**Kick-off memo: hand-cranked yarn ball winder**

Knitters buy much of their yarn in loose skeins, which tangle unless they are wound first. We want a table-top, hand-cranked winder that turns a skein into a ball that stands by itself and feeds from its centre. We plan 100,000 a year.

**Winding**
- One 100 g skein, about 200 m. Leave room for a ball 100 mm across and 55 mm high.
- Successive wraps must cross, not stack in the same place.
- Three minutes a skein at most, at 120 crank turns a minute.
- With 1 N of yarn tension on a full ball, the hand force must stay under 10 N.
- The finished ball comes off without tools. Whatever carries it must also come off by hand, so that trapped yarn can be cleared, but must not work loose in use.

**Table**
- It fixes to square-edged tops 10 to 30 mm thick. Count on 40 mm of free underside behind the edge.
- Tightened by fingers to 0.8 N m, it must not slide under a 40 N side pull at its foot.
- In use, everything that stands or swings must stay within 170 mm of the table's edge, measured inward, and within a width of 150 mm. What overhangs the edge does not count.

**Handling**
- 420 g at most, as it travels in a project bag.
- A 20 N sideways push at the top of the ball carrier must not bend anything for good.
- Nothing slender may be left standing upright when it is put away.
- Dry rooms, wool lint, no oiling by the user.

**Making**
We make household goods: moulded plastics with light metalwork. Assembly is by hand on a bench with simple jigs. The toolroom wants the large mouldings free of side cores.

---

**1. What the brief comes down to**

A ball that grows from 42 to 100 mm has a mean wrap of π × 71 = 223 mm, so 200 m is about 900 wraps. At 120 turns a minute, three minutes gives 360 crank turns. Each turn must lay at least 2.5 wraps.

The loads are 1 N on the yarn, 20 N at the top of the head, and the clamp force that 0.8 N m produces.

**2. Crossing the wraps: lean the bobbin and swing it round**

One option is an upright bobbin with a yarn guide that travels up and down. With one stroke a wrap, and three wraps a crank turn, that guide would reverse over 55 mm about six times a second. It needs a cam and a slide, both open to lint.

Instead, the bobbin leans and circles a fixed post while the guide stands still. A level strand then climbs and descends the bobbin once an orbit, by 2 × radius × tan(lean).
- At 20 degrees, the full ball gets only 36 mm of lay.
- At 45 degrees it gets 100 mm, more than the 69 mm of barrel between flange and neck.
- 33 degrees gives 65 mm.

The bobbin's axis crosses the post's axis 139 mm above the table, near the middle of the barrel. The 100 mm flange then sweeps a circle of 132 mm. If the axes crossed at the flange's rim, the top of the ball would sweep about 151 mm and break the width limit.

**3. Gears for speed and for the lattice**

Direct drive would need about 700 crank turns, or 5.8 minutes. A 38-tooth crown gear on the crank therefore drives a 12-tooth pinion on the post, module 1.25, at 3.17 orbits a turn.

The bobbin's holder gear (52 teeth, module 1) rolls on a fixed 15-tooth pinion. A 45:15 pair would repeat after three orbits and stack the yarn. 52 and 15 share no factor, so the pattern repeats only after 52 orbits. The bobbin gains 104 degrees an orbit, which makes 1.29 wraps.

Hand force on a full ball: 1 N × 1.29 × 314 mm × 3.17 orbits, divided by the grip's path of 314 mm, is 4.1 N before friction. A crank radius of 50 mm thus leaves almost 6 N for friction.

**4. A head that survives a push**

The head hangs on one post, so its spine is steel.
- Post, 6 mm: 20 N × 128 mm on 21.2 mm³ gives 121 MPa at the pillar.
- Orbit arm, 3 × 16 mm strip: 20 N × 110 mm on 24 mm³ gives 92 MPa beside the rotor.
- Axle, at its 5 mm riveted neck: 20 N × 96.5 mm on 12.3 mm³ gives 157 MPa.

A nylon arm of the same section would yield. At 5.2 mm thick it would see 30 MPa but still bend over ten times as far as steel, and the arm sets the mesh of the head gears.

The rotor is nylon, moulded over the arm's foot. The crown and holder gears are acetal and run against nylon pinions. E-clips limit end play, so the teeth cannot ride out of mesh.

**5. A bobbin that lets go twice**

The ball leaves over the top. The barrel tapers 2 degrees a side, and 16 thin ribs carry the yarn. A slot across the top holds the starting tail.

The bobbin itself sits on a tall spigot of the holder gear. A short twist takes two lugs over springy ledges, past a 0.7 mm bump, to an end wall. Clockwise cranking drags the lugs against that wall.

**6. Clamping from above**

A screw from below would put a knob and fingers into 40 mm of free underside. Here a 32.5 mm knob on top turns an M6 bolt, which draws up a steel hook. The jaw reaches 30.5 mm in from the edge. Two lugs on the base set that edge, and the hook slides in a well that keeps it from turning.

With a torque factor of 0.3, 0.8 N m / (0.3 × 6 mm) gives about 450 N. With that load 6 mm inward of the bolt, the hook's 11.8 × 7 mm back sees 450 × 21.5 / 96 + 5 = 106 MPa.

The force passes from knob to cover, then down through ribs and well to the table, so the housing screws do not carry it. Post and crank stand 10 mm off the middle, which takes the crank past the hook with 1.1 mm between them.

**7. A guide that folds**

The guide is 2.5 mm spring-steel wire with an open coil for an eye. It folds forward for storage. Raised, it clicks past a spring pawl. Pulled out 21 mm, it clicks past a latch and cannot fold. Out there it clears the flange by about 23 mm. The wire sees 1 N × 107.5 mm / 1.53 mm³ = 70 MPa from the yarn.

**8. Housing**

Base and cover are 2 mm ABS. Their skins hold roughly 70 cm³, and aluminium would add about 115 g and break the mass limit. They meet in the plane of the crank, so the crank is laid into open bearings in the base and capped by the cover. All notches open to the cover's rim, so neither large mould needs a side core.

**Making**
- **Cover, bobbin:** injection-moulded ABS. Drafted walls; the bobbin's ledges are formed through windows in its flange.
- **Base, knob, rotor:** moulded round the post, the bolt and the arm. This saves joints but needs close seats for the inserts. The rotor's bore is reamed.
- **Grip (PP), guide block (ABS), gears (acetal and nylon):** injection-moulded. Small slides serve the block, the holder's lugs and the crown's cross hole. The holder's bore is reamed.
- **Orbit arm:** progressive die from S235, with coined bends of 3 mm inside radius.
- **Post, axle:** cold-headed, with rolled clip grooves.
- **Crank:** 6 mm rod, with its end reduced and threaded M4, cross-drilled and bent.
- **Yarn guide:** bent and coiled in one run, then plated.
- **Clamp hook:** bent from 12 × 7 mm bar. The bends swell sideways, so both flanks are ground to 11.8 mm, then the tab is tapped.
- **Bought:** M6 × 55 bolt, washer, nylon captive washer, three E-clips, spring pin, M4 lock nut, six 2.9 × 9.5 mm screws.

**Assembly**
1. Pin the crown gear to the crank; fit the grip and its lock nut, and back the nut off.
2. Rivet the axle to the arm; fit and clip the holder gear.
3. Put the knob's bolt through washer and cover; run on the captive washer.
4. Lay the crank into the base and grease its gear.
5. Lay the wire into its block; screw the block to the base.
6. Fit the cover; drive four screws from below.
7. Slide the hook up its well and draw it in with the knob.
8. Drop the head on the post and clip it. Add the fixed pinion and its clip; grease the head gears.
9. Twist on the bobbin.

**Check against the brief**

| Target | Verdict |
|---|---|
| 100 g skein | To be tested: the room is about 360 cm³, so the yarn must pack to 0.28 g/cm³; the same trial must show that the ball stands by itself and feeds from its centre |
| Room for the ball | Met with the guide pulled out; the flange clears the tower by 5.9 mm |
| Crossing wraps | Met: 52 orbits before a repeat |
| Three minutes | Met: about 220 turns, 1.8 minutes |
| Under 10 N at the hand | To be tested: 4.1 N plus friction |
| Ball and carrier off by hand | To be tested: the detent's torque depends on moulding scatter |
| Tables of 10 to 30 mm, 40 mm of free underside | Met: 6 to 38 mm; the jaw reaches 30.5 mm in |
| 40 N side pull | To be tested: 450 N × 0.2 gives 90 N of friction, but a pull off the clamp's line also twists the foot |
| 170 × 150 mm | Met: 152 × 132 mm |
| 420 g | To be tested: estimate 370 g |
| 20 N push | Steel pieces met: 157 MPa at most, in the axle, where C10C yields at about 180 MPa even before cold work; the arm's S235 yields at 235 MPa. The moulded joints to be tested |
| Nothing slender upright | Met: the guide folds |
| Lint, no oiling | To be tested: the gears are greased at assembly, but the head gears and the gap round the rotor stay open |
| Large mouldings without side cores | Met |

**Still open**
- The cover's ribs over the crank have little margin against creep at 450 N. A clamp left on for long will want retightening. The loss of grip must be worked out before release, and the 3 mm rib under the knob thickened if too little is left.
- Raised but not pulled out, the guide clears the flange by only about 3 mm, and a light side force folds it. The instructions must tell the user to pull it out before winding.
- A 10 N hand load at the eye puts about 700 MPa on the wire, which spring steel stands, as it yields above 1000 MPa, but may hurt its block. Sideways, the 11 mm tail turns it into about 100 N on the walls of the block's channel, which have yet to be sized for that.
- The hook's inside radius is 5 mm on 7 mm bar. A larger one would shorten the straight back that the well guides. First samples need a look for cracks; if there are any, the bar must be bent hot.

design.py (build123d, millimetres) builds the pieces and their assembly, and ends with product, the parts list, where each made piece names the folder of its shop programs. Its other words: bodies: what moves as one, the first standing still; joins: how the copies of a body hold; joints: a tree, each at 0 in the pose drawn; after: joints that move first; holds_by: the pair that keeps a setting, or hand, or load; stops: copies that meet at the end of a range; couples: gears, screws, belts and cables; followers: pushed along until they touch; order: each copy with the way it comes from, and how far; show: about six seconds of the product at work; stands: false if it is held, hung or bolted down; mounted: what a wall, door or bench holds; set: formed after fitting; comes_out: pulls right out; limbs: a latch, tab or flap that bends as part of its piece; yearly: how many are made in a year; spec: the ratings, loads, sizes and flows of such a product; turn: leaves its place by turning. Part 1 of 2:

FILE: design.py
"""Hand-cranked yarn ball winder. Heights are measured from the table top, which lies TABLE_Z above the clamp's underside.

The crank's crown gear turns a rotor on a fixed post. The rotor's arm carries the leaning bobbin round,
and the bobbin's holder gear rolls on a pinion that is keyed to the post, so that each wrap crosses the last and the cake grows as a lattice.
"""

from functools import cache
from math import acos, atan, cos, degrees, pi, radians, sin, tan

from build123d import *


WALL, RIB, FINE_RIB, DRAFT = 2, 1.5, 1, 0.6  # fine ribs stand behind the cover's glossy skin
ROD = 6  # crank, post, axle and clamp bolt
BORE, REAMED, SEAT_D = ROD + 0.2, ROD + 0.15, ROD + 0.05  # moulded bearings, the head's bearings, the crown gear's seat
END_PLAY = 0.2

# Cover. Outlines are (z, left x, right x, front y, back y, left corner radius, right corner radius).
SKIRT_Z, BAND_H, BAND_OUT = 23, 4, 0.4
ROOF = [
    (41, -62, 62, -43, 43, 17, 17),
    (43.5, -59, 55, -36.5, 40.5, 15, 5),
    (46, -56, 41, -31, 38.5, 14, 2.5),
    (47.5, -54, 23, -27, 38, 14, 2.5),
    (48.5, -53, 11, -25, 37.5, 15, 6),
    (53, -48, 6, -20, 36, 18, 19),
    (60, -42.5, 4.5, -15, 33.5, 21, 22),
    (68.5, -39.5, 3.5, -11.5, 31.5, 21, 21),
]
EAVES, TOWER_Z, TOWER_HOLE = ROOF[0], ROOF[-1][0], 28
POST_X, POST_Y = -18, 10  # tower and crank lie off the middle, so that the crank passes the clamp
SEAT_Z = 33.5  # the crank's axis, and the plane in which cover and base bear on each other
LIP_X, LIP_Y, LIP_Z, LIP_OUT = -54.5, -18, 44, 0.7  # raised corner over the guide block

# Base
FLOOR, BRIM = (0, -34, 38.5, -34.5, 34.5, 7, 10), (24.5, -59.5, 49, -40.5, 40.5, 14.5, 10)
RIM_Z, FLOOR_R = BRIM[0] + WALL, 3
LUG_Y, LUG_T, LUG_R, LUG_TIP, LUG_LEAN = 25, 3, 3, (43, -2.5), 26
SCREWS = [(-13, -26), (-46, 27), (32, -12.5), (32, 19.5)]
SCREW_D, SCREW_L, SCREW_Z, PILOT, BOSS_D, POCKET_D = 2.9, 9.5, 31, 2.4, 6, 6.5  # tapping screws 2.9 x 9.5
PILLAR_D, PILLAR_Z, STAY_T, STAY_R, STAY_Z = 11, 53.5, 1.2, 75, 50
SADDLE_T, SADDLE_W, CAP_W, TONGUE_T = 3, 20, 10, 3.5  # the crank's two bearings

# Gears
PRESSURE, BACKLASH = radians(20), 0.25
DRIVE_MODULE, Z_CROWN, Z_ROTOR, ROTOR_SHIFT = 1.25, 38, 12, 0.3
HEAD_MODULE, Z_HOLDER, Z_FIXED, HOLDER_SHIFT = 1, 52, 15, -0.2  # the shift leaves room for the scatter of the bent arm
CROWN_RADII, CROWN_WEB, CROWN_RIBS, CROWN_RIB_H = (23.5, 25.5, 27.5), 3, 6, 7
CROWN_RIM_R, CROWN_RIB_R = CROWN_RADII[-1] + 0.2, CROWN_RADII[-1] - 0.5  # the ribs run out inside the rim, which turns close under the cover's tower
CROWN_HUB_D, CROWN_HUB_L, CROWN_NOSE_D, CROWN_NOSE_L = 12, 13, 10, 3.5  # the hub runs between pillar and saddle
CROWN_X = POST_X + DRIVE_MODULE * (Z_ROTOR / 2 + ROTOR_SHIFT + 1.25)  # the roots of its teeth
PIN_D, PIN_L, PIN_AT = 2.5, 12, 8
SADDLE_X = CROWN_X + CROWN_HUB_L + END_PLAY

# Lean of the bobbin
TILT, APEX_Z = 33, 139  # its axis crosses the post's at this height
LEAN = radians(TILT)

# Head
MESH_DROP = HEAD_MODULE * (Z_HOLDER + Z_FIXED * cos(LEAN)) / 2 / sin(LEAN)  # from the apex down to the head gears' pitch point
COLLAR_D, COLLAR_H, POST_DEPTH, FIXED_H = 10, 1.5, 18, 5
GROOVE_D, CLIP_T, GROOVE_W, GROOVE_LAND = 5, 0.7, 0.75, 1.2  # DIN 6799 5
ROTOR_Z, ROTOR_TEETH_H, ROTOR_H, ROTOR_D = PILLAR_Z + COLLAR_H, 14, 20, 23
GROOVE_Z = ROTOR_H + 2 * END_PLAY  # nylon swells
SHOULDER_Z, FLATS = GROOVE_Z + GROOVE_W + GROOVE_LAND, 5  # the fixed pinion's seat, with two flats
TOP_GROOVE_Z = SHOULDER_Z + FIXED_H + END_PLAY
POST_TOP = TOP_GROOVE_Z + GROOVE_W + GROOVE_LAND
ARM_W, ARM_T, ARM_R, ARM_KNEE, ARM_HOLE = 16, 3, 3, 21, 8.5
ARM_Z = (ROTOR_TEETH_H + ROTOR_H) / 2
RIVET_D, RIVET_HEAD_D, RIVET_HEAD_H = 5, 7.5, 1.5
HOLDER_FACE, HOLDER_H, HOLDER_RIM_R, HUB_D, SPIGOT_H = 3.6, 23, 22, 10.5, 42
HOLDER_DROP = MESH_DROP * cos(LEAN) + HEAD_MODULE * Z_FIXED / 2 * sin(LEAN) + HOLDER_FACE / 2
AXLE_H = HOLDER_H + 3.5
HOLDER_PLACE = Pos(0, 0, APEX_Z - ROTOR_Z) * Rot(0, -TILT, 0) * Pos(0, 0, -HOLDER_DROP)  # seen from the rotor
AXLE_EYE = (HOLDER_PLACE * Pos(0, 0, -COLLAR_H - ARM_T / 2)).position
ARM_RISE = AXLE_EYE.Z - (AXLE_EYE.X - ARM_KNEE) * tan(LEAN) - ARM_Z
BAYONET_R, BAYONET_W, BAYONET_T = 23.2, 9, 2.1

# Bobbin
BOBBIN_AT = 11  # its rim, above the holder gear's underside
FLANGE_R, FLAT_R, FLANGE_H, RING_R = 50, 42.5, 7, 31.5
BARREL_R, BARREL_TAPER, NECK_Z, TOP_R, BOBBIN_H, DISH = 21, 2, 76, 17.5, 84, 7
RIBS, RIB_H, RIB_END_Z, SLOT_W = 16, 0.8, 16, 2.2
WINDOW_W, WINDOW_ARC, ARROW_R = 6.5, 66, 36
FINGER_T, FINGER_ARC, FINGER_ROOT, BUMP_H, TWIST = 1.8, 56, 8, 0.7, 58  # bayonet under the windows
BAYONET_Z = BOBBIN_AT + FLANGE_H - WALL  # the bobbin sits on the lugs
FINGER_Z = FLANGE_H - WALL - BAYONET_T - END_PLAY
LOCK_TURN = 90 + WINDOW_ARC / 2 - degrees(atan(BAYONET_W / 2 / BARREL_R)) - 1  # locked, against the ends of the windows

# Crank and grip
CRANK_END_X, CRANK_KNEE_X, CRANK_R, CRANK_BEND, CRANK_BEND_R = CROWN_X - CROWN_NOSE_L + 1, 70.5, 50, 87, 6
GRIP_X, GRIP_D, GRIP_L, GRIP_FLUTES = 79, 20.5, 28, 8
GRIP_HOLLOW, SLEEVE_D, SLEEVE_L, STUD_D, STUD_L = 13, 8.8, 15, 4, 10  # the grip's web runs between the crank's shoulder and a nut on its M4 end
CRANK_SHOULDER_X = GRIP_X + SLEEVE_L - END_PLAY

# Clamp
KNOB_X, KNOB_Z, KNOB_D, KNOB_TOP_D, KNOB_H, KNOB_RIM, KNOB_FLUTES = 33.5, 49, 32.5, 25, 13.5, 1.5, 18
BOLT_Z, BOLT_L, WASHER_D, WASHER_T = 56.5, 55, 12, 1.6  # ISO 4017 M6 x 55 and ISO 7089 M6
PAD_Z, PAD_D, PAD_T, HOOK_STOP_Z = KNOB_Z, 18, 4, 43.5  # the raised seat under the knob
RETAINER_T, RETAINER_GAP, BULKHEAD_T = 0.8, 0.5, 3
HOOK_W, HOOK_T, HOOK_R, HOOK_TAB, HOOK_JAW = 12, 7, 5, 6.5, 24  # flat bar; tab and jaw from the bolt's axis
HOOK_SIZED = HOOK_W - 0.2  # the bends swell sideways, so both flanks are ground to this width after bending
HOOK_BACK = LUG_TIP[0] - LUG_R + 0.5 + HOOK_R + HOOK_T - KNOB_X  # the jaw is flat to beyond the table's edge, which the lugs set
TABLE_MIN, TABLE_MAX, HOOK_PLAY = 6, 38, 0.25  # the hook's straight back stays in its well over this range
HOOK_GAP, TABLE_Z = HOOK_STOP_Z - HOOK_T + TABLE_MIN, TABLE_MIN + HOOK_T

# Yarn guide
GUIDE_Y, GUIDE_Z, ELBOW_X = -26.5, 38.5, -89.5
WIRE, WIRE_R, LEG_L, EYE_R, EYE_PITCH, EYE_TURNS = 2.5, 3.75, 107.5, 4.5, 3.5, 1.5
END_START, END_L, END_LEAN = 3, 28, 5  # the free end beyond the eye
TAIL_X, TAIL_L, PULL_OUT = -24, 11, 21
SHAFT_L, WAY = TAIL_X - ELBOW_X, WIRE / 2 + 0.1  # WAY: from the wire's axis to the faces that it runs on

# Guide block, measured from the corner of the wire's tail
NOSE_X, BLOCK_W, BLOCK_TOP, BLOCK_NOSE, KEEL_W, BLOCK_DEPTH = -52.5, 13, 3.5, 4, 8.5, 11.8
EAR_X, EAR_W, CHEEK_X, PARTITION_X, FRAME_Y, LEDGE_Y = -32.5, 17, 0.7 - PULL_OUT, -6.5, 15.5, 8.5
LATCH_T, LATCH_X, CATCH = 1.8, CHEEK_X + 1, 0.8  # latch and pawl are spring leaves with a catch at the tip
LATCH_Y, LATCH_Z, RAIL_Z = WAY + 0.3, -7.8, -8.8  # the latch stands back from a rigid rail under it, along which the tail's tip slides
BLOCK_SCREWS, LUG_Z, LUG_W = [(-24, -7.6), (-13, 10)], GUIDE_Z - BLOCK_NOSE, 7.4

ORBIT, SPIN, FOLD = 77, -71, 99
LEDGE_Z = TAIL_L * sin(radians(FOLD - 90)) + WIRE / 2 * sin(radians(FOLD))  # the folded guide's tail rests under it
CRANK_TURN = (13.5 * 360 - ORBIT * Z_ROTOR) / Z_CROWN  # the teeth are in mesh
FIXED_TURN = ORBIT + (180 - (SPIN + LOCK_TURN) * Z_HOLDER) / Z_FIXED

ON_BASE = (Align.CENTER, Align.CENTER, Align.MIN)
HANGING = (Align.CENTER, Align.CENTER, Align.MAX)


def level(z):
    return Plane.XY.offset(z)


def outline(z, x0, x1, y0, y1, left, right, inset=0):
    with BuildSketch(level(z)) as plan:
        with Locations(((x0 + x1) / 2, (y0 + y1) / 2)):
            Rectangle(x1 - x0 - 2 * inset, y1 - y0 - 2 * inset)
        fillet(plan.vertices().group_by(Axis.X)[0], left - inset)
        fillet(plan.vertices().group_by(Axis.X)[-1], right - inset)
    return plan.sketch.face()


def prism(x0, x1, y0, y1, z0, z1, taper=DRAFT):
    """A drafted block that has the given sizes at z0; a negative taper widens it toward z1."""
    with BuildPart() as block:
        with BuildSketch(level(z0)), Locations(((x0 + x1) / 2, (y0 + y1) / 2)):
            Rectangle(x1 - x0, y1 - y0)
        extrude(amount=z1 - z0, taper=taper)
    return block.part


def peg(x, y, d, z0, z1, taper=DRAFT):
    """A drafted round boss or core that is d across at z0 and widens toward z1."""
    return Solid.make_cone(d / 2, d / 2 + abs(z1 - z0) * tan(radians(taper)), abs(z1 - z0), Plane((x, y, z0), z_dir=(0, 0, z1 - z0)))


def skirt(z0, z1, inset):
    """The cover's drafted outline, from z0 up to z1."""
    with BuildPart() as band:
        add(outline(z0, *EAVES[1:], inset - (EAVES[0] - z0) * tan(radians(1))))
        extrude(amount=z1 - z0, dir=(0, 0, 1), taper=1)
    return band.part


@cache
def cover_body(inset=0):
    """The cover as a solid, or what lies so far inside its skin."""
    rows = [ROOF[0], *(tuple(p + (q - p) * t for p, q in zip(a, b)) for a, b in zip(ROOF, ROOF[1:]) for t in (0.25, 0.75)), ROOF[-1]]
    eaves = EAVES[0] - 0.9 * inset
    with BuildPart() as body:
        loft([outline(z - 0.9 * inset, *sizes, inset) for z, *sizes in rows])
        add(outline(eaves, *EAVES[1:], inset))
        extrude(amount=eaves - SKIRT_Z, dir=(0, 0, -1), taper=-1)
    return body.part


def well(z, grow=0, taper=DRAFT):
    """The shaft in which the hook slides, from the seat plane to z. It is narrowest at the table, where the hook's back leans on it."""
    gap = HOOK_PLAY + SEAT_Z * tan(radians(DRAFT)) + grow
    return prism(KNOB_X - HOOK_TAB - gap, KNOB_X + HOOK_BACK + gap, -HOOK_W / 2 - gap, HOOK_W / 2 + gap, SEAT_Z, z, taper)


def crank_way(z):
    """Room for the crank past the side of the well, from the seat plane to z."""
    return prism(KNOB_X - 15, KNOB_X + HOOK_BACK + 5, HOOK_W / 2, 2 * POST_Y - HOOK_W / 2, SEAT_Z, z, 3)


def bulkhead(z):
    """The rib under the knob, from screw to screw across the well and the crank, that carries the clamp's load."""
    (x, y0), (_, y1) = SCREWS[2:]
    return prism(x - BULKHEAD_T / 2, x + BULKHEAD_T / 2, y0, y1, SEAT_Z, z, -DRAFT)


def notches():
    """For the guide block, and for the crank and the tongue that carries it; all open to the cover's rim."""
    half, tongue, end_x = BLOCK_W / 2 + 0.2, CAP_W / 2 + 0.2, EAVES[2] + 2
    with BuildPart() as room:
        with BuildSketch(Plane.YZ.offset(SADDLE_X)), Locations((POST_Y, SEAT_Z)):
            SlotOverall(BORE + 0.4, BORE)
        extrude(amount=end_x - SADDLE_X)
        add(prism(EAVES[2] - TONGUE_T, end_x, POST_Y - tongue, POST_Y + tongue, SEAT_Z, SKIRT_Z, -DRAFT))
    return [room.part, prism(TAIL_X + NOSE_X, TAIL_X + EAR_X + 3.5, GUIDE_Y - half, GUIDE_Y + half, GUIDE_Z + BLOCK_TOP + 0.2, SKIRT_Z, -2.5)]


def make_cover():
    top, end_x = TOWER_Z - WALL, EAVES[2]
    with BuildPart() as inside:
        add(well(top, BULKHEAD_T, -DRAFT))
        add(peg(KNOB_X, 0, KNOB_D, SEAT_Z, top), mode=Mode.INTERSECT)  # thick only where the knob hides the sink marks
        add([well(top, RIB, -DRAFT), well(top, WALL, -DRAFT) & crank_way(top), bulkhead(top)])
        add([well(top), crank_way(SEAT_Z + ROD / 2 + 0.5)], mode=Mode.SUBTRACT)
        for x, y in SCREWS:
            add(peg(x, y, BOSS_D, SEAT_Z, top))
            add(peg(x, y, PILOT, SEAT_Z, top, -DRAFT), mode=Mode.SUBTRACT)
        # caps of the crank's two bearings
        add(prism(end_x - CAP_W, end_x, POST_Y - FINE_RIB / 2, POST_Y + FINE_RIB / 2, SEAT_Z + ROD / 2, top, -DRAFT))
        for x in (SADDLE_X + 0.5, SADDLE_X + 0.5 + 3 * FINE_RIB):
            add(prism(x, x + FINE_RIB, POST_Y - CAP_W / 2, POST_Y + CAP_W / 2, SEAT_Z + ROD / 2 - 0.8, top, -DRAFT))
        add(cover_body(WALL / 2), mode=Mode.INTERSECT)
    with BuildPart() as lip:
        add(skirt(SKIRT_Z, LIP_Z, -LIP_OUT))
        add(prism(-70, LIP_X, -50, LIP_Y, SKIRT_Z, LIP_Z, 1), mode=Mode.INTERSECT)
        fillet(lip.edges().group_by(Axis.Z)[-1], 1)
    with BuildPart() as cover:
        add(cover_body())
        fillet(cover.edges().group_by(Axis.Z)[-1], 1.5)
        add([skirt(SKIRT_Z, SKIRT_Z + BAND_H, -BAND_OUT), lip.part])
        add(cover_body(WALL), mode=Mode.SUBTRACT)
        add(inside.part)
        add(notches(), mode=Mode.SUBTRACT)
        with Locations((POST_X, POST_Y, TOWER_Z)):
            Hole(TOWER_HOLE / 2, 3)
        add(peg(KNOB_X, 0, PAD_D, PAD_Z, HOOK_STOP_Z))  # seat of the knob's washer, and the hook's upper stop
        add([peg(KNOB_X, 0, ROD + 0.6, PAD_Z, HOOK_STOP_Z), peg(KNOB_X, 0, WASHER_D + 0.3, PAD_Z - PAD_T, HOOK_STOP_Z)], mode=Mode.SUBTRACT)
    return cover.part


def tub(inset=0):
    """The base's tub as a solid, or what lies so far inside its skin."""
    rows = []
    for z in (inset, BRIM[0] + inset):
        _, x0, *sizes = (a + (b - a) * z / BRIM[0] for a, b in zip(FLOOR, BRIM))
        rows.append(outline(z, x0 + inset / 2, *sizes, inset))
    with BuildPart() as body:
        loft(rows)
        fillet(body.edges().group_by(Axis.Z)[0], FLOOR_R - inset)
    return body.part


def make_base():
    tip_x, tip_z = LUG_TIP
    with BuildPart() as stays:  # sloping ribs from the pillar to three walls
        add(prism(POST_X - STAY_T / 2, POST_X + STAY_T / 2, *EAVES[3:5], STAY_Z, 0, -DRAFT))
        add(prism(EAVES[1], POST_X, POST_Y - STAY_T / 2, POST_Y + STAY_T / 2, STAY_Z, 0, -DRAFT))
        with Locations((POST_X, POST_Y)):
            Cone(STAY_R, ROD / 2, STAY_Z, align=ON_BASE, mode=Mode.INTERSECT)
    with BuildPart() as inside:
        for x, y in SCREWS:
            add(peg(x, y, POCKET_D + 2 * RIB, SEAT_Z, 0))
        add([bulkhead(0), well(0, WALL, -DRAFT)])
        add([peg(TAIL_X + x, GUIDE_Y + y, BOSS_D, LUG_Z, 0) for x, y in BLOCK_SCREWS])
        # pillar of the post, saddle of the crank with its ribs
        add([peg(POST_X, POST_Y, PILLAR_D, PILLAR_Z, 0), stays.part])
        add(prism(SADDLE_X + 1, SADDLE_X + 1 + STAY_T, *EAVES[3:5], BRIM[0] - 1, 0, -DRAFT))
        add(prism(SADDLE_X, SADDLE_X + SADDLE_T, POST_Y - SADDLE_W / 2, POST_Y + SADDLE_W / 2, SEAT_Z + 2, 0, -DRAFT))
        add(prism(SADDLE_X + 1, KNOB_X - HOOK_TAB - 1, POST_Y - 6, POST_Y - 6 + RIB, SEAT_Z - 5, 0, -DRAFT))
        add(tub(WALL / 2) + skirt(BRIM[0], PILLAR_Z, WALL + 1), mode=Mode.INTERSECT)
    with BuildPart() as blade:  # stands in the guide block's channel: the wire lies on it, and its tail stops at its end
        add(prism(TAIL_X + NOSE_X + 6, TAIL_X - PULL_OUT - WIRE / 2 - 0.1, GUIDE_Y - RIB / 2, GUIDE_Y + RIB / 2, GUIDE_Z - WAY, 0, -DRAFT))
        chamfer(blade.edges().group_by(Axis.Z)[-1].sort_by(Axis.X)[-1], 2)
        add(tub(WALL / 2) + prism(ELBOW_X, 0, *EAVES[3:5], RIM_Z - WALL / 2, GUIDE_Z), mode=Mode.INTERSECT)
    with BuildPart() as lug:
        with BuildSketch(Plane.XZ) as side:
            reach = (BRIM[0] - tip_z) * tan(radians(LUG_LEAN)) + LUG_R / cos(radians(LUG_LEAN))
            low = tip_z - LUG_R
            Polygon((tip_x - LUG_R, low), (tip_x + reach - (BRIM[0] - low) * tan(radians(LUG_LEAN)), low), (tip_x + reach, BRIM[0]), (tip_x - LUG_R - 0.5, BRIM[0]), align=None)
            fillet(side.vertices().group_by(Axis.Y)[0], LUG_R - 0.5)
        extrude(amount=LUG_T, both=True)
        add(prism(0, EAVES[2], -LUG_T / 2, LUG_T / 2, low, BRIM[0], -DRAFT), mode=Mode.INTERSECT)
    with BuildPart() as base:
        add([tub(), skirt(BRIM[0], RIM_Z, WALL + 0.15), well(0, WALL)])
        with Locations((0, -LUG_Y), (0, LUG_Y)):
            add(lug.part)
        add(tub(WALL), mode=Mode.SUBTRACT)
        add([inside.part, blade.part])
        add(prism(EAVES[2] - TONGUE_T, EAVES[2], POST_Y - CAP_W / 2, POST_Y + CAP_W / 2, SEAT_Z - 0.1, SKIRT_Z, -DRAFT))  # the crank's outer bearing
        add([well(0), crank_way(SEAT_Z - 4)], mode=Mode.SUBTRACT)
        add([peg(TAIL_X + x, GUIDE_Y + y, PILOT - 0.2, BRIM[0], end) for x, y in BLOCK_SCREWS for end in (0, LUG_Z)], mode=Mode.SUBTRACT)
        for x, y in SCREWS:
            add(peg(x, y, POCKET_D, SCREW_Z, 0), mode=Mode.SUBTRACT)
        with Locations(*((x, y, SEAT_Z) for x, y in SCREWS)):
            Hole(SCREW_D / 2 + 0.3, SEAT_Z - SCREW_Z)
        with Locations((POST_X, POST_Y, PILLAR_Z)):
            Hole(ROD / 2, POST_DEPTH)  # moulded round the post
        add(peg(POST_X, POST_Y, BORE, PILLAR_Z - POST_DEPTH, 0), mode=Mode.SUBTRACT)
        with BuildSketch(Plane.YZ.offset(SADDLE_X - 1)), Locations((POST_Y, SEAT_Z + ROD / 2)):
            SlotCenterToCenter(ROD, BORE, rotation=90)
        extrude(amount=EAVES[2], mode=Mode.SUBTRACT)
    return base.part


def half_tooth(module, teeth, shift, r, pressure=PRESSURE):
    """Half the angle that an involute tooth covers at radius r."""
    angle = acos(min(1, module * teeth / 2 * cos(pressure) / r))
    return (pi / 2 + 2 * shift * tan(pressure) - BACKLASH / 2 / module) / teeth + tan(pressure) - pressure - tan(angle) + angle


def gear_outline(module, teeth, shift=0, z=0, cone=0, grow=0):
    """A level section of an involute gear whose teeth lean by cone; grow thickens them all round, for draft."""
    radii = [module * (teeth / 2 + shift + h / cos(cone)) for h in (-1.25, -0.6, -0.2, 0.2, 0.6, 1)]
    flank = [(r + grow, degrees(half_tooth(module, teeth, shift, r, atan(tan(PRESSURE) * cos(cone))) + 1.2 * grow / r)) for r in radii]
    edges = []
    for k in range(teeth):
        up, down = ([Vector(r, 0, z).rotate(Axis.Z, 360 * k / teeth + side * a) for r, a in flank] for side in (-1, 1))
        edges += [Edge.make_spline(up), Edge.make_line(up[-1], down[-1]), Edge.make_spline(down[::-1]), Edge.make_line(down[0], up[0].rotate(Axis.Z, 360 / teeth))]
    return Face(Wire(edges))

def crown_section(radius):
    """At each radius the crown's tooth is the rack that the rotor's pinion rolls on there."""
    rolling = radius * Z_ROTOR / Z_CROWN
    slope = tan(acos(DRIVE_MODULE * Z_ROTOR / 2 * cos(PRESSURE) / rolling))
    root = rolling * (pi / Z_ROTOR - half_tooth(DRIVE_MODULE, Z_ROTOR, ROTOR_SHIFT, rolling)) - BACKLASH / 2 + (CROWN_X - POST_X - rolling) * slope
    height = 2.15 * DRIVE_MODULE
    tip = root - height * slope
    return Face(Wire.make_polygon([(radius, -root, 0), (radius, root, 0), (radius, tip, height), (radius, -tip, height)]))


def make_crown_gear():
    with BuildPart() as tooth:
        loft([crown_section(r) for r in CROWN_RADII])
    with BuildPart() as rib:
        add(prism(0, CROWN_RADII[-1], -RIB / 2, RIB / 2, -CROWN_WEB - CROWN_RIB_H, -CROWN_WEB, -DRAFT))
        with Locations((0, 0, -CROWN_WEB)):
            Cone(CROWN_HUB_D / 2 - 1, CROWN_RIB_R, CROWN_RIB_H, align=HANGING, mode=Mode.INTERSECT)
    with BuildPart() as crown:
        Cylinder(CROWN_RIM_R, CROWN_WEB, align=HANGING)
        add([peg(0, 0, CROWN_HUB_D, -CROWN_HUB_L, 0), peg(0, 0, CROWN_NOSE_D, CROWN_NOSE_L, 0)])
        with PolarLocations(0, Z_CROWN):
            add(tooth.part)
        with PolarLocations(0, CROWN_RIBS):
            add(rib.part)
        Hole(SEAT_D / 2)
        add(peg(0, 0, SEAT_D, 2 - CROWN_HUB_L, -CROWN_HUB_L, 10), mode=Mode.SUBTRACT)  # lead-in
        with Locations(Plane.XZ * Pos(0, -PIN_AT)):
            Hole(PIN_D / 2)
    return crown.part


def post_tip(play, z0, z1):
    """The post's tip, round with two flats."""
    with BuildPart() as key:
        with BuildSketch(level(z0)):
            Circle((ROD + play) / 2)
            Rectangle(COLLAR_D, FLATS + play, mode=Mode.INTERSECT)
        extrude(amount=z1 - z0)
    return key.part


def make_post():
    with BuildPart() as post:
        with Locations((0, 0, -COLLAR_H - POST_DEPTH)):
            Cylinder(ROD / 2, POST_DEPTH + COLLAR_H + SHOULDER_Z, align=ON_BASE)
        add(post_tip(0, SHOULDER_Z, POST_TOP))
        chamfer(post.edges().group_by(Axis.Z)[-1].filter_by(GeomType.CIRCLE), 0.4)
        Cylinder(COLLAR_D / 2, COLLAR_H, align=HANGING)
        add([clip_groove(GROOVE_Z), clip_groove(TOP_GROOVE_Z)], mode=Mode.SUBTRACT)
    return post.part


def ring(outside, inside, height):
    with BuildPart() as part:
        Cylinder(outside / 2, height, align=ON_BASE)
        Hole(inside / 2)
    return part.part


def clip_groove(z):
    return Pos(0, 0, z) * ring(COLLAR_D, GROOVE_D, GROOVE_W)


def make_orbit_arm():
    slant = Plane(AXLE_EYE, x_dir=(cos(LEAN), 0, sin(LEAN)), z_dir=(-sin(LEAN), 0, cos(LEAN)))
    with BuildPart() as arm:
        with BuildLine():
            FilletPolyline((0, 0, ARM_Z), (ARM_KNEE, 0, ARM_Z), (ARM_KNEE, 0, ARM_Z + ARM_RISE), AXLE_EYE, radius=ARM_R + ARM_T / 2)
        with BuildSketch(Plane.YZ), Locations((0, ARM_Z)):
            Rectangle(ARM_W, ARM_T)
        sweep()
        for plane, hole in ((level(ARM_Z), ARM_HOLE), (slant, RIVET_D + 0.1)):
            with Locations(plane):
                Cylinder(ARM_W / 2, ARM_T)
                Hole(hole / 2, ARM_T)
    return arm.part


def make_rotor():
    with BuildPart() as rotor:
        loft([gear_outline(DRIVE_MODULE, Z_ROTOR, ROTOR_SHIFT, z, grow=(z - ROTOR_TEETH_H / 3) * tan(radians(DRAFT))) for z in (0, ROTOR_TEETH_H)])
        with Locations((0, 0, ARM_Z)):
            Cylinder(ROTOR_D / 2, ROTOR_H - ROTOR_TEETH_H)
        Hole(REAMED / 2)
        add(make_orbit_arm(), mode=Mode.SUBTRACT)
    return rotor.part


def make_fixed_pinion():
    with BuildPart() as pinion:
        extrude(gear_outline(HEAD_MODULE, Z_FIXED), amount=FIXED_H, dir=(0, 0, 1))
        add(post_tip(0.1, 0, FIXED_H), mode=Mode.SUBTRACT)
    return pinion.part


def make_axle(riveted=True):
    with BuildPart() as axle:
        Cylinder(ROD / 2, AXLE_H, align=ON_BASE)
        chamfer(axle.edges().sort_by(Axis.Z)[-1], 0.5)
        Cylinder(COLLAR_D / 2, COLLAR_H, align=HANGING)
        add(clip_groove(HOLDER_H + END_PLAY), mode=Mode.SUBTRACT)
        with Locations((0, 0, -COLLAR_H)):
            Cylinder(RIVET_D / 2, ARM_T, align=HANGING)
        with Locations((0, 0, -COLLAR_H - ARM_T)):
            d = RIVET_HEAD_D if riveted else RIVET_D
            Cylinder(d / 2, RIVET_HEAD_H * (RIVET_HEAD_D / d) ** 2, align=HANGING)
    return axle.part


def barrel_r(z):
    """The bobbin's barrel, outside, at a height above the rim."""
    return BARREL_R - (z - FLANGE_H) * tan(radians(BARREL_TAPER))


def make_holder_gear():
    """A conical involute wheel, whose teeth stand upright where they meet the fixed pinion."""
    foot, deck, top = (barrel_r(z - BOBBIN_AT) - WALL - 0.15 for z in (HOLDER_FACE, HOLDER_H, SPIGOT_H))
    with BuildPart() as holder:
        loft([gear_outline(HEAD_MODULE, Z_HOLDER, HOLDER_SHIFT + (HOLDER_FACE / 2 - z) * tan(LEAN) / HEAD_MODULE, z, LEAN) for z in (0, HOLDER_FACE / 2, HOLDER_FACE)])
        with Locations((0, 0, HOLDER_FACE)):
            Cone(foot, top, SPIGOT_H - HOLDER_FACE, align=ON_BASE)
        chamfer(holder.edges().sort_by(Axis.Z)[-1], 0.6)
        add(peg(0, 0, 2 * (top - RIB - 0.3), HOLDER_H, SPIGOT_H, 1), mode=Mode.SUBTRACT)
        with BuildSketch(level(BAYONET_Z)):
            Circle(BAYONET_R)
            Rectangle(2 * BAYONET_R + 1, BAYONET_W, mode=Mode.INTERSECT)
        extrude(amount=-BAYONET_T)
        with BuildSketch(Plane.XZ):
            web, roof = HOLDER_FACE - WALL, HOLDER_H - WALL
            Polygon((HUB_D / 2, 0), (HOLDER_RIM_R, 0), (HOLDER_RIM_R - 0.5, web), (foot - WALL, web), (deck - WALL, roof - 1), (deck - WALL - 1, roof), (HUB_D / 2 + 0.3, roof), align=None)
        revolve(mode=Mode.SUBTRACT)
        Hole(REAMED / 2)
    return holder.part


def bobbin_body(inset=0):
    """The bobbin as a solid of revolution, or what lies so far inside its skin."""
    flat, foot = FLANGE_H - inset, BOBBIN_H - DISH - inset
    with BuildPart() as body:
        with BuildSketch(Plane.XZ) as half:
            with BuildLine():
                wall = Polyline((0, foot), (0, 0), (FLANGE_R - 1.2 * inset, 0), (FLANGE_R - 1.2 * inset - 0.1, 0.6), (FLAT_R - 0.4 * inset, flat), (barrel_r(flat) - inset, flat),
                                (barrel_r(NECK_Z) - inset, NECK_Z), (barrel_r(NECK_Z) - inset - 0.25, NECK_Z + 0.25), (TOP_R - 0.7 * inset, BOBBIN_H - 2 * inset), (TOP_R - 0.7 * inset - 1, BOBBIN_H - 2 * inset))
                TangentArc((0, foot), wall.vertices().group_by(Axis.Y)[-1].sort_by(Axis.X)[0], tangent=(1, 0))
            make_face()
            fillet(half.vertices().group_by(Axis.Y)[-1], 0.4)
            fillet(half.vertices().filter_by_position(Axis.Y, 1, FLANGE_H).sort_by(Axis.X)[0], 0.8)
        revolve()
    return body.part


def sector(points, start, arc):
    """A section (radius, z) swept through an arc from the angle start."""
    return Rot(0, 0, start) * Solid.revolve(Face(Wire.make_polygon([(r, 0, z) for r, z in points])), arc, Axis.Z)


def yarn_slot():
    with BuildPart() as slot:
        with BuildSketch(Plane.YZ):
            floor = BOBBIN_H - DISH + 0.3
            Polygon((-0.2, floor), (0.2, floor), (SLOT_W / 2, BOBBIN_H), (-SLOT_W / 2, BOBBIN_H), align=None)
        extrude(amount=BARREL_R, both=True)
    return slot.part


def windows():
    """The two windows, down to the fingers that the mould forms through them."""
    inner, outer = BARREL_R, BARREL_R + WINDOW_W
    points = [(inner + 0.25, FINGER_Z), (outer - 0.25, FINGER_Z), (outer, FLANGE_H + 0.5), (inner, FLANGE_H + 0.5)]
    return [sector(points, side - WINDOW_ARC / 2, WINDOW_ARC) for side in (90, 270)]


def make_bobbin():
    with BuildPart() as rib:
        crests = ((NECK_Z, barrel_r(NECK_Z) + RIB_H), (RIB_END_Z, barrel_r(RIB_END_Z) + 0.05))
        loft([Face(Wire.make_polygon([(r, -0.25, z), (r, 0.25, z), (r - 1.5, 1, z), (r - 1.5, -1, z)])) for z, r in crests])
    with BuildPart() as finger:  # springy ledge, end wall and detent of the bayonet
        inner, outer, low, end = BARREL_R + 0.3, BARREL_R + WINDOW_W - 0.5, FINGER_Z - FINGER_T, 90 + WINDOW_ARC / 2
        add(sector([(inner, low), (outer, low), (outer, FINGER_Z), (inner, FINGER_Z)], end - FINGER_ARC, FINGER_ARC))
        add(sector([(inner + 0.05, low), (outer - 0.05, low), (outer, FLANGE_H - 1), (inner, FLANGE_H - 1)], end, FINGER_ROOT))
        with BuildSketch(Plane.YZ.rotated((0, 0, LOCK_TURN)).offset(inner)):
            edge = -BAYONET_W / 2 - 0.05
            Polygon((edge, FINGER_Z), (edge - BUMP_H, FINGER_Z + BUMP_H), (edge - 1.2, FINGER_Z + BUMP_H), (edge - 3, FINGER_Z), align=None)
        extrude(amount=2)
    with BuildPart() as bobbin:
        add(bobbin_body())
        add(bobbin_body(WALL), mode=Mode.SUBTRACT)
        with PolarLocations(0, RIBS):
            add(rib.part)
        add([yarn_slot(), *windows()], mode=Mode.SUBTRACT)
        with PolarLocations(0, 2):
            add(finger.part)
        with BuildSketch(level(FLANGE_H)):  # a fine ring, and arrows for the two ways of the twist
            Circle(RING_R + 0.3)
            Circle(RING_R - 0.3, mode=Mode.SUBTRACT)
            for side in (-1, 1):
                Polygon(*[(side * (ARROW_R + u), v) for u, v in ((-1, -6), (1, -6), (1, 2), (2.2, 2), (0, 6), (-2.2, 2), (-1, 2))][::side], align=None)
        extrude(amount=0.2)
    return bobbin.part


def make_crank():
    """About its own axis, with the arm upward."""
    elbow_x = CRANK_KNEE_X + CRANK_R / tan(radians(CRANK_BEND))
    with BuildPart() as crank:
        with BuildLine():
            FilletPolyline((CRANK_END_X, 0, 0), (CRANK_KNEE_X, 0, 0), (elbow_x, 0, CRANK_R), (CRANK_SHOULDER_X, 0, CRANK_R), radius=CRANK_BEND_R)
        with BuildSketch(Plane.YZ.offset(CRANK_END_X)):
            Circle(ROD / 2)
        sweep()
        with Locations(Plane.YZ.offset(CRANK_SHOULDER_X) * Pos(0, CRANK_R)):  # threaded M4
            Cylinder(STUD_D / 2, STUD_L, align=ON_BASE)
        with Locations(Plane.XZ * Pos(CROWN_X + PIN_AT, 0)):
            Hole(PIN_D / 2)
    return crank.part


def make_grip():
    with BuildPart() as grip:
        for z in (0, GRIP_L):
            slim = z * tan(radians(DRAFT))
            with BuildSketch(level(z)) as section:
                Circle(GRIP_D / 2 - slim)
                with PolarLocations(GRIP_D / 2 + 1.1, GRIP_FLUTES):
                    Circle(2.6 + slim, mode=Mode.SUBTRACT)
                fillet(section.vertices(), 1 - slim)
        loft()
        add(peg(0, 0, GRIP_HOLLOW, WALL, GRIP_L), mode=Mode.SUBTRACT)
        add(peg(0, 0, SLEEVE_D, SLEEVE_L + WALL, WALL, 1))
        add(peg(0, 0, BORE, SLEEVE_L, 0), mode=Mode.SUBTRACT)
        Hole(STUD_D / 2 + 0.25)
    return grip.part


def make_bolt():
    with BuildPart() as bolt:
        with BuildSketch():
            RegularPolygon(5, 6, major_radius=False)
        extrude(amount=4)
        Cylinder(ROD / 2, BOLT_L, align=HANGING)
    return bolt.part


def make_nut():  # ISO 10511 M4
    with BuildPart() as nut:
        with BuildSketch():
            RegularPolygon(3.5, 6, major_radius=False)
        extrude(amount=3.2)
        Cylinder(3.2, 5, align=ON_BASE)
        Hole(STUD_D / 2)
    return nut.part


def make_knob():
    side_h, foot_r, shoulder_r = KNOB_H - 1.5, KNOB_D / 2, KNOB_TOP_D / 2 + 1
    lean, head_z = degrees(atan((foot_r - shoulder_r) / side_h)), BOLT_Z - KNOB_Z
    with BuildPart() as knob:
        with BuildSketch(Plane.XZ) as half:
            rim, top, under = KNOB_TOP_D / 2, KNOB_H - 0.3, KNOB_H - 2.5
            Polygon((0, WASHER_T), (5.5, WASHER_T), (5.7, head_z - 3), (7.3, head_z - 1.5), (7.5, under), (shoulder_r - 2.2, under), (foot_r - 2.3, 0), (foot_r, 0), (shoulder_r, side_h), (rim + 0.1, side_h),
                    (rim, KNOB_H), (rim - 1, KNOB_H), (rim - 1.3, top), (6, top), (5.7, KNOB_H), (5.2, KNOB_H), (4.9, top), (0, top), align=None)
        revolve()
        with PolarLocations(foot_r, KNOB_FLUTES), Locations(Rot(0, -lean, 0) * Pos(3.9, 0, KNOB_RIM)):
            Cylinder(4.5, KNOB_H, align=ON_BASE, mode=Mode.SUBTRACT)
        add(Pos(0, 0, head_z) * make_bolt(), mode=Mode.SUBTRACT)
    return knob.part


def make_clamp_hook():
    """About the bolt's axis, with the jaw's face at z = 0."""
    back, tab_z = HOOK_BACK - HOOK_T / 2, HOOK_GAP + HOOK_T / 2
    with BuildPart() as hook:
        with BuildLine():
            FilletPolyline((-HOOK_JAW, 0, -HOOK_T / 2), (back, 0, -HOOK_T / 2), (back, 0, tab_z), (-HOOK_TAB, 0, tab_z), radius=HOOK_R + HOOK_T / 2)
        with BuildSketch(Plane.YZ.offset(-HOOK_JAW)), Locations((0, -HOOK_T / 2)):
            Rectangle(HOOK_SIZED, HOOK_T)
        sweep()
        with Locations((0, 0, tab_z)):
            Hole(ROD / 2, HOOK_T)  # tapped M6 x 1
    return hook.part


def make_yarn_guide():
    """Upright, about its elbow."""
    eye = Plane((0, EYE_R, LEG_L), x_dir=(0, -1, 0), z_dir=(1, 0, 0)) * Edge.make_helix(EYE_PITCH, EYE_PITCH * EYE_TURNS, EYE_R, lefthand=True)
    knee = eye @ 1 - Vector(0, 0, END_START)
    with BuildPart() as guide:
        with BuildLine() as path:
            leg = FilletPolyline((SHAFT_L, 0, -TAIL_L), (SHAFT_L, 0, 0), (0, 0, 0), (0, 0, LEG_L), radius=WIRE_R)
            add(eye)
            FilletPolyline(eye @ 1, knee, knee - Vector(0, 0, END_L).rotate(Axis.Y, -END_LEAN), radius=WIRE_R)
        with BuildSketch(Plane(leg @ 0, z_dir=leg % 0)):
            Circle(WIRE / 2)
        sweep(path=path.wire())
    return guide.part


def block_wall(x0, x1, y0, y1, ends=(-BLOCK_DEPTH, BLOCK_TOP)):
    """Drafted up and down from the underside of the guide block's nose."""
    return [prism(x0, x1, y0, y1, -BLOCK_NOSE, z) for z in ends]


def wire_room():
    """The wire's channel and the room in which its tail swings. Open downward, so that the finished wire is laid in."""
    with BuildPart() as room:
        add(prism(NOSE_X - 1, 0, -WAY, WAY, 0, -BLOCK_DEPTH, -DRAFT))
        with BuildSketch(Plane.YZ.offset(NOSE_X - 1)):
            Circle(WAY)
        extrude(amount=1 - NOSE_X)
        add(prism(NOSE_X + WALL + 0.5, EAR_X - 1, RIB - KEEL_W / 2, KEEL_W / 2 - RIB, WAY + 0.2, -BLOCK_DEPTH, -DRAFT))
        add(prism(-WIRE / 2, WIRE / 2, -WAY, FRAME_Y + 0.1, LEDGE_Z, -BLOCK_DEPTH, -DRAFT))
    return room.part


def latch_room(end=FRAME_Y + 2 * WALL):
    """Over the rail and out through the back of the frame: the way of the side core that parts the latch from the rail."""
    with BuildPart() as room:
        for y in (WAY, end):
            grow = (y - WAY) * tan(radians(DRAFT))
            with BuildSketch(Plane.XZ.offset(-y)), Locations(((CHEEK_X + PARTITION_X) / 2, -BLOCK_NOSE)):
                Rectangle(PARTITION_X - CHEEK_X + 0.2 + 2 * grow, -BLOCK_NOSE - RAIL_Z + grow, align=(Align.CENTER, Align.MAX))
        loft()
    return room.part


def make_guide_block():
    """About the corner of the wire's tail, which swings in the frame at the inner end and slides between the cheeks."""
    outer, side, lug = WAY + WALL, FRAME_Y + WALL, (WALL - BLOCK_NOSE,)
    with BuildPart() as block:
        add(block_wall(NOSE_X + WALL, CHEEK_X, -KEEL_W / 2, KEEL_W / 2, (-BLOCK_DEPTH,)))
        chamfer(block.edges().group_by(Axis.Z)[0].sort_by(Axis.X)[0], 3, BLOCK_DEPTH - BLOCK_NOSE - 0.1, reference=block.faces().sort_by(Axis.Z)[0])
        add(block_wall(NOSE_X, EAR_X + 1, -BLOCK_W / 2, BLOCK_W / 2, (BLOCK_TOP,)))
        fillet(block.edges().group_by(Axis.Z)[-1].filter_by(Axis.X), 1)
        # cheeks, ears behind the cover's notch, frame, ledge and lugs
        add(block_wall(EAR_X, CHEEK_X, -KEEL_W / 2, KEEL_W / 2, (BLOCK_TOP,)))
        add(block_wall(EAR_X, EAR_X + WALL, -EAR_W / 2, EAR_W / 2, (-BLOCK_DEPTH, 0)))
        add(block_wall(CHEEK_X - WALL, outer, -outer, 0.2 - WAY) + block_wall(CHEEK_X - WALL, outer, FRAME_Y, side))
        for x0, x1 in ((CHEEK_X - WALL, CHEEK_X), (PARTITION_X, PARTITION_X + WALL), (WAY - 0.3, outer)):
            add(block_wall(x0, x1, -outer, side))
        add(prism(-WIRE / 2, outer - 0.5, LEDGE_Y, side - 0.5, LEDGE_Z, LEDGE_Z + WALL))
        (_, front), (_, back) = BLOCK_SCREWS
        add(block_wall(CHEEK_X - LUG_W, CHEEK_X, front - LUG_W / 2, -outer, lug) + block_wall(CHEEK_X - 1, PARTITION_X + 1, back - LUG_W / 2, side - 1, lug))
        with Locations(*((x, y, -BLOCK_NOSE) for x, y in BLOCK_SCREWS)):
            Hole(SCREW_D / 2 + 0.2, WALL)
        add(prism(CHEEK_X - 1, PARTITION_X + 1, WAY, back - LUG_W / 2, RAIL_Z, -BLOCK_DEPTH))  # the rail keeps the guide from folding part-way out
        add([wire_room(), latch_room()], mode=Mode.SUBTRACT)
        # the pawl holds the raised guide upright, and the latch keeps it pulled out
        with BuildSketch(level(-BLOCK_NOSE)):
            crest = WAY - CATCH
            Polygon((-WAY, side - 1), (-outer, side - 1), (-outer, WAY), (-crest - 0.2, WAY), (-crest, WAY + 0.2), (-crest, WAY + 0.6), (-WAY, WAY + 3), align=None)
        extrude(amount=BLOCK_NOSE - BLOCK_DEPTH, taper=DRAFT)
        with BuildSketch(level(LATCH_Z)):
            Polygon((PARTITION_X + 1, WAY + 0.1), (PARTITION_X + 1, LATCH_Y + LATCH_T), (LATCH_X, LATCH_Y + LATCH_T), (LATCH_X, crest + 0.2), (LATCH_X + 0.2, crest), (LATCH_X + 0.6, crest),
                    (LATCH_X + 3, LATCH_Y), (PARTITION_X - 0.5, LATCH_Y), (PARTITION_X, WAY + 0.1), align=None)
        extrude(amount=-BLOCK_NOSE - LATCH_Z, taper=DRAFT)
        add(block_wall(-outer, -WAY, WAY + 3, LEDGE_Y - 1, (WALL,)))  # a horn on the pawl keeps the folded guide from sliding out
    return block.part


def make_screw():
    with BuildPart() as screw:
        Cylinder(2.75, 2.4, align=ON_BASE)
        fillet(screw.edges().sort_by(Axis.Z)[-1], 1)
        Cylinder(SCREW_D / 2, SCREW_L, align=HANGING)
        with Locations((0, 0, 2.4)):
            Box(3, 0.7, 2.5, mode=Mode.SUBTRACT)
            Box(0.7, 3, 2.5, mode=Mode.SUBTRACT)
    return screw.part


def make_clip():
    with BuildPart() as clip:
        add(ring(11, GROOVE_D, CLIP_T))
        Box(11, 4.1, 2, align=(Align.MIN, Align.CENTER, Align.CENTER), mode=Mode.SUBTRACT)
    return clip.part


BODY = Pos(0, 0, TABLE_Z)
POST = BODY * Pos(POST_X, POST_Y, ROTOR_Z) * Rot(0, 0, FIXED_TURN)
ROTOR = POST * Rot(0, 0, ORBIT - FIXED_TURN)

AXLE = ROTOR * HOLDER_PLACE
CRANK = BODY * Pos(0, POST_Y, SEAT_Z) * Rot(CRANK_TURN, 0, 0)
GRIP = CRANK * Pos(GRIP_X, 0, CRANK_R) * Rot(0, 90, 0)
CLAMP = BODY * Pos(KNOB_X, 0, 0)
GUIDE = BODY * Pos(TAIL_X, GUIDE_Y, GUIDE_Z)

if __name__ == "__main__":
    clip, screw = make_clip(), make_screw()
    assembly = Compound(children=[
        BODY * make_base(),  # Base-1
        BODY * make_cover(),  # Cover-1
        *[BODY * Pos(x, y, SCREW_Z) * Rot(180, 0, 0) * screw for x, y in SCREWS],  # Housing screw
        *[GUIDE * Pos(x, y, WALL - BLOCK_NOSE) * screw for x, y in BLOCK_SCREWS],  # Block screw
        POST * make_post(),  # Post-1
        POST * Pos(0, 0, SHOULDER_Z) * make_fixed_pinion(),  # Fixed pinion-1
        POST * Pos(0, 0, TOP_GROOVE_Z) * clip,  # E-clip-3
        ROTOR * make_rotor(),  # Rotor-1
        ROTOR * make_orbit_arm(),  # Orbit arm-1
        ROTOR * Pos(0, 0, GROOVE_Z) * clip,  # E-clip-1
        AXLE * make_axle(),  # Axle-1
        AXLE * Pos(0, 0, HOLDER_H + END_PLAY) * clip,  # E-clip-2
        AXLE * Rot(0, 0, SPIN + LOCK_TURN) * make_holder_gear(),  # Holder gear-1
        AXLE * Pos(0, 0, BOBBIN_AT) * Rot(0, 0, SPIN) * make_bobbin(),  # Bobbin-1
        CRANK * make_crank(),  # Crank-1
        CRANK * Pos(CROWN_X, 0, 0) * Rot(0, -90, 0) * make_crown_gear(),  # Crown gear-1
        CRANK * Pos(CROWN_X + PIN_AT, PIN_L / 2, 0) * Rot(90, 0, 0) * ring(PIN_D, 1.5, PIN_L),  # Spring pin-1
        GRIP * make_grip(),  # Grip-1
        GRIP * Pos(0, 0, SLEEVE_L + WALL + END_PLAY) * make_nut(),  # Grip nut-1
        CLAMP * Pos(0, 0, KNOB_Z) * make_knob(),  # Knob-1
        CLAMP * Pos(0, 0, BOLT_Z) * make_bolt(),  # Clamp bolt-1
        CLAMP * Pos(0, 0, PAD_Z) * ring(WASHER_D, 6.4, WASHER_T),  # Washer-1
        CLAMP * Pos(0, 0, PAD_Z - PAD_T - RETAINER_GAP - RETAINER_T) * ring(11, ROD, RETAINER_T),  # Retainer-1
        CLAMP * Pos(0, 0, -TABLE_MIN) * make_clamp_hook(),  # Clamp hook-1
        GUIDE * make_guide_block(),  # Guide block-1
        GUIDE * Pos(-SHAFT_L, 0, 0) * Rot(FOLD, 0, 0) * make_yarn_guide(),  # Yarn guide-1
    ])

UP, DOWN = [0, 0, 1], [0, 0, -1]
BEIGE, RED = "#dcc39a plastic", "#e8170c plastic"
product = {
    "name": "Yarn ball winder",
    "yearly": 100000,
    "pieces": {
        "Base": {"folder": "base", "material": "ABS", "finish": RED},
        "Cover": {"folder": "cover", "material": "ABS", "finish": BEIGE},
        "Bobbin": {"folder": "bobbin", "material": "ABS", "finish": BEIGE},
        "Knob": {"folder": "knob", "material": "ABS", "finish": RED},
        "Guide block": {"folder": "guide_block", "material": "ABS", "finish": RED},
        "Grip": {"folder": "grip", "material": "PP", "finish": RED},
        "Crown gear": {"folder": "crown_gear", "material": "acetal (POM)", "finish": "white plastic"},
        "Holder gear": {"folder": "holder_gear", "material": "acetal (POM)", "finish": BEIGE},
        "Rotor": {"folder": "rotor", "material": "PA6", "finish": BEIGE},
        "Fixed pinion": {"folder": "fixed_pinion", "material": "PA6", "finish": BEIGE},
        "Orbit arm": {"folder": "orbit_arm", "material": "mild steel S235", "finish": "zinc steel"},
        "Post": {"folder": "post", "material": "cold-heading steel C10C", "finish": "zinc steel"},
        "Axle": {"folder": "axle", "material": "cold-heading steel C10C", "finish": "zinc steel", "set": True},
        "Crank": {"folder": "crank", "material": "cold-heading steel C10C", "finish": "zinc steel",
                  "threads": [{"male": True, "d": STUD_D, "pitch": 0.7, "from": [CRANK_SHOULDER_X + STUD_L, 0, CRANK_R], "to": [CRANK_SHOULDER_X, 0, CRANK_R]}]},
        "Yarn guide": {"folder": "yarn_guide", "material": "spring steel", "finish": "nickel"},
        "Clamp hook": {"folder": "clamp_hook", "material": "mild steel S235", "finish": "zinc steel",
                       "threads": [{"male": False, "d": ROD, "pitch": 1, "from": [0, 0, HOOK_GAP], "to": [0, 0, HOOK_GAP + HOOK_T]}]},
        "Clamp bolt": {"bought": "ISO4017 M6x55"},
        "Housing screw": {"bought": "TAPPING 2.9x9.5"},
        "Block screw": {"bought": "TAPPING 2.9x9.5"},
        "Grip nut": {"bought": "ISO10511 M4"},
        "Washer": {"bought": "ISO7089 M6"},
        "E-clip": {"bought": "DIN6799 5"},
        "Spring pin": {"bought": "spring pin ISO 8752 2.5 x 12", "material": "spring steel", "finish": "blackened steel"},
        "Retainer": {"bought": "nylon captive-screw washer for M6 thread, 11 x 0.8", "material": "PA6", "finish": "white plastic",  # its tabs spring into the thread's root and grip it
                     "threads": [{"male": False, "d": ROD, "pitch": 1, "from": [0, 0, 0], "to": [0, 0, RETAINER_T]}]},
    },
    "bodies": {
        "frame": ["Base-1", "Cover-1", "Post-1", "Fixed pinion-1", "Guide block-1", "E-clip-1", "E-clip-3"],
        "crank": ["Crank-1", "Crown gear-1", "Spring pin-1", "Grip nut-1"],
        "grip": ["Grip-1"],
        "rotor": ["Rotor-1", "Orbit arm-1", "Axle-1", "E-clip-2"],
        "bobbin": ["Holder gear-1", "Bobbin-1"],
        "knob": ["Knob-1", "Clamp bolt-1", "Retainer-1"],
        "hook": ["Clamp hook-1"],
        "guide": ["Yarn guide-1"],
    },
    "joins": [
        ["Base-1", "Post-1", "overmould"],  # over a diamond knurl
        ["Rotor-1", "Orbit arm-1", "overmould"],
        ["Axle-1", "Orbit arm-1", "stake"],
        ["Bobbin-1", "Holder gear-1", "snap"],  # a bayonet that clicks past a detent, and twists off by hand at about 0.4 N m
        ["Spring pin-1", "Crank-1", "press"],
        ["Knob-1", "Clamp bolt-1", "overmould"],
    ],
    "joints": [
        {"name": "crank", "type": "hinge", "on": "frame", "moves": "crank", "at": CRANK.position, "axis": [1, 0, 0], "holds_by": "hand"},
        {"name": "grip", "type": "hinge", "on": "crank", "moves": "grip", "at": GRIP.position, "axis": [1, 0, 0]},
        {"name": "orbit", "type": "hinge", "on": "frame", "moves": "rotor", "at": ROTOR.position, "axis": [0, 0, 1]},
        {"name": "spin", "type": "hinge", "on": "rotor", "moves": "bobbin", "at": AXLE.position, "axis": AXLE.z_axis.direction},
        {"name": "knob", "type": "hinge", "on": "frame", "moves": "knob", "at": CLAMP.position, "axis": [0, 0, 1], "range": [0, 360 * (TABLE_MAX - TABLE_MIN)]},
        {"name": "hook", "type": "slide", "on": "frame", "moves": "hook", "at": CLAMP.position, "axis": [0, 0, -1], "range": [0, TABLE_MAX - TABLE_MIN], "comes_out": True},
        # the guide clicks upright past the pawl; only then can it be pulled out, past the latch
        {"name": "guide", "type": "turn-slide", "on": "frame", "moves": "guide", "at": (GUIDE * Pos(EAR_X, 0, 0)).position, "axis": [-1, 0, 0],
         "range": {"turn": [0, FOLD], "slide": [0, PULL_OUT]}, "after": {"guide.turn": FOLD}, "holds_by": ["Yarn guide-1", "Guide block-1"]},
    ],
    "limbs": [
        {"name": "pawl", "of": "Guide block-1", "box": [[-WAY - WALL - 0.3, WAY - 0.1, -BLOCK_DEPTH - 1], [0, FRAME_Y - 0.2, WALL + 0.5]],
         "at": (GUIDE * Pos(-WAY - WALL / 2, FRAME_Y - 0.2, -(BLOCK_NOSE + BLOCK_DEPTH) / 2)).position, "axis": DOWN, "range": [0, 3.5]},
        {"name": "latch", "of": "Guide block-1", "box": [[LATCH_X - 0.5, 0, LATCH_Z - 0.5], [PARTITION_X - 0.2, LATCH_Y + LATCH_T + 0.5, 0.5 - BLOCK_NOSE]],
         "at": (GUIDE * Pos(PARTITION_X - 0.2, LATCH_Y + LATCH_T / 2, (LATCH_Z - BLOCK_NOSE) / 2)).position, "axis": DOWN, "range": [0, 3.5]},
    ],
    "followers": [{"joint": limb, "between": [limb, "Yarn guide-1"], "toward": -1} for limb in ("pawl", "latch")],
    "stops": [
        {"joint": "hook", "at": 0, "between": ["Clamp hook-1", "Cover-1"]},
        {"joint": "guide.turn", "at": 0, "between": ["Yarn guide-1", "Guide block-1"]},
        {"joint": "guide.turn", "at": FOLD, "between": ["Yarn guide-1", "Guide block-1"]},
        {"joint": "guide.slide", "at": 0, "between": ["Yarn guide-1", "Guide block-1"]},
        {"joint": "guide.slide", "at": PULL_OUT, "between": ["Yarn guide-1", "Base-1"]},
    ],
    "couples": [
        {"follows": "orbit", "drive": "crank", "ratio": -Z_CROWN / Z_ROTOR, "between": ["Rotor-1", "Crown gear-1"]},
        {"follows": "spin", "drive": "orbit", "ratio": Z_FIXED / Z_HOLDER, "between": ["Holder gear-1", "Fixed pinion-1"]},
        {"follows": "hook", "drive": "knob", "ratio": 1 / 360, "between": ["Clamp hook-1", "Clamp bolt-1"]},
    ],
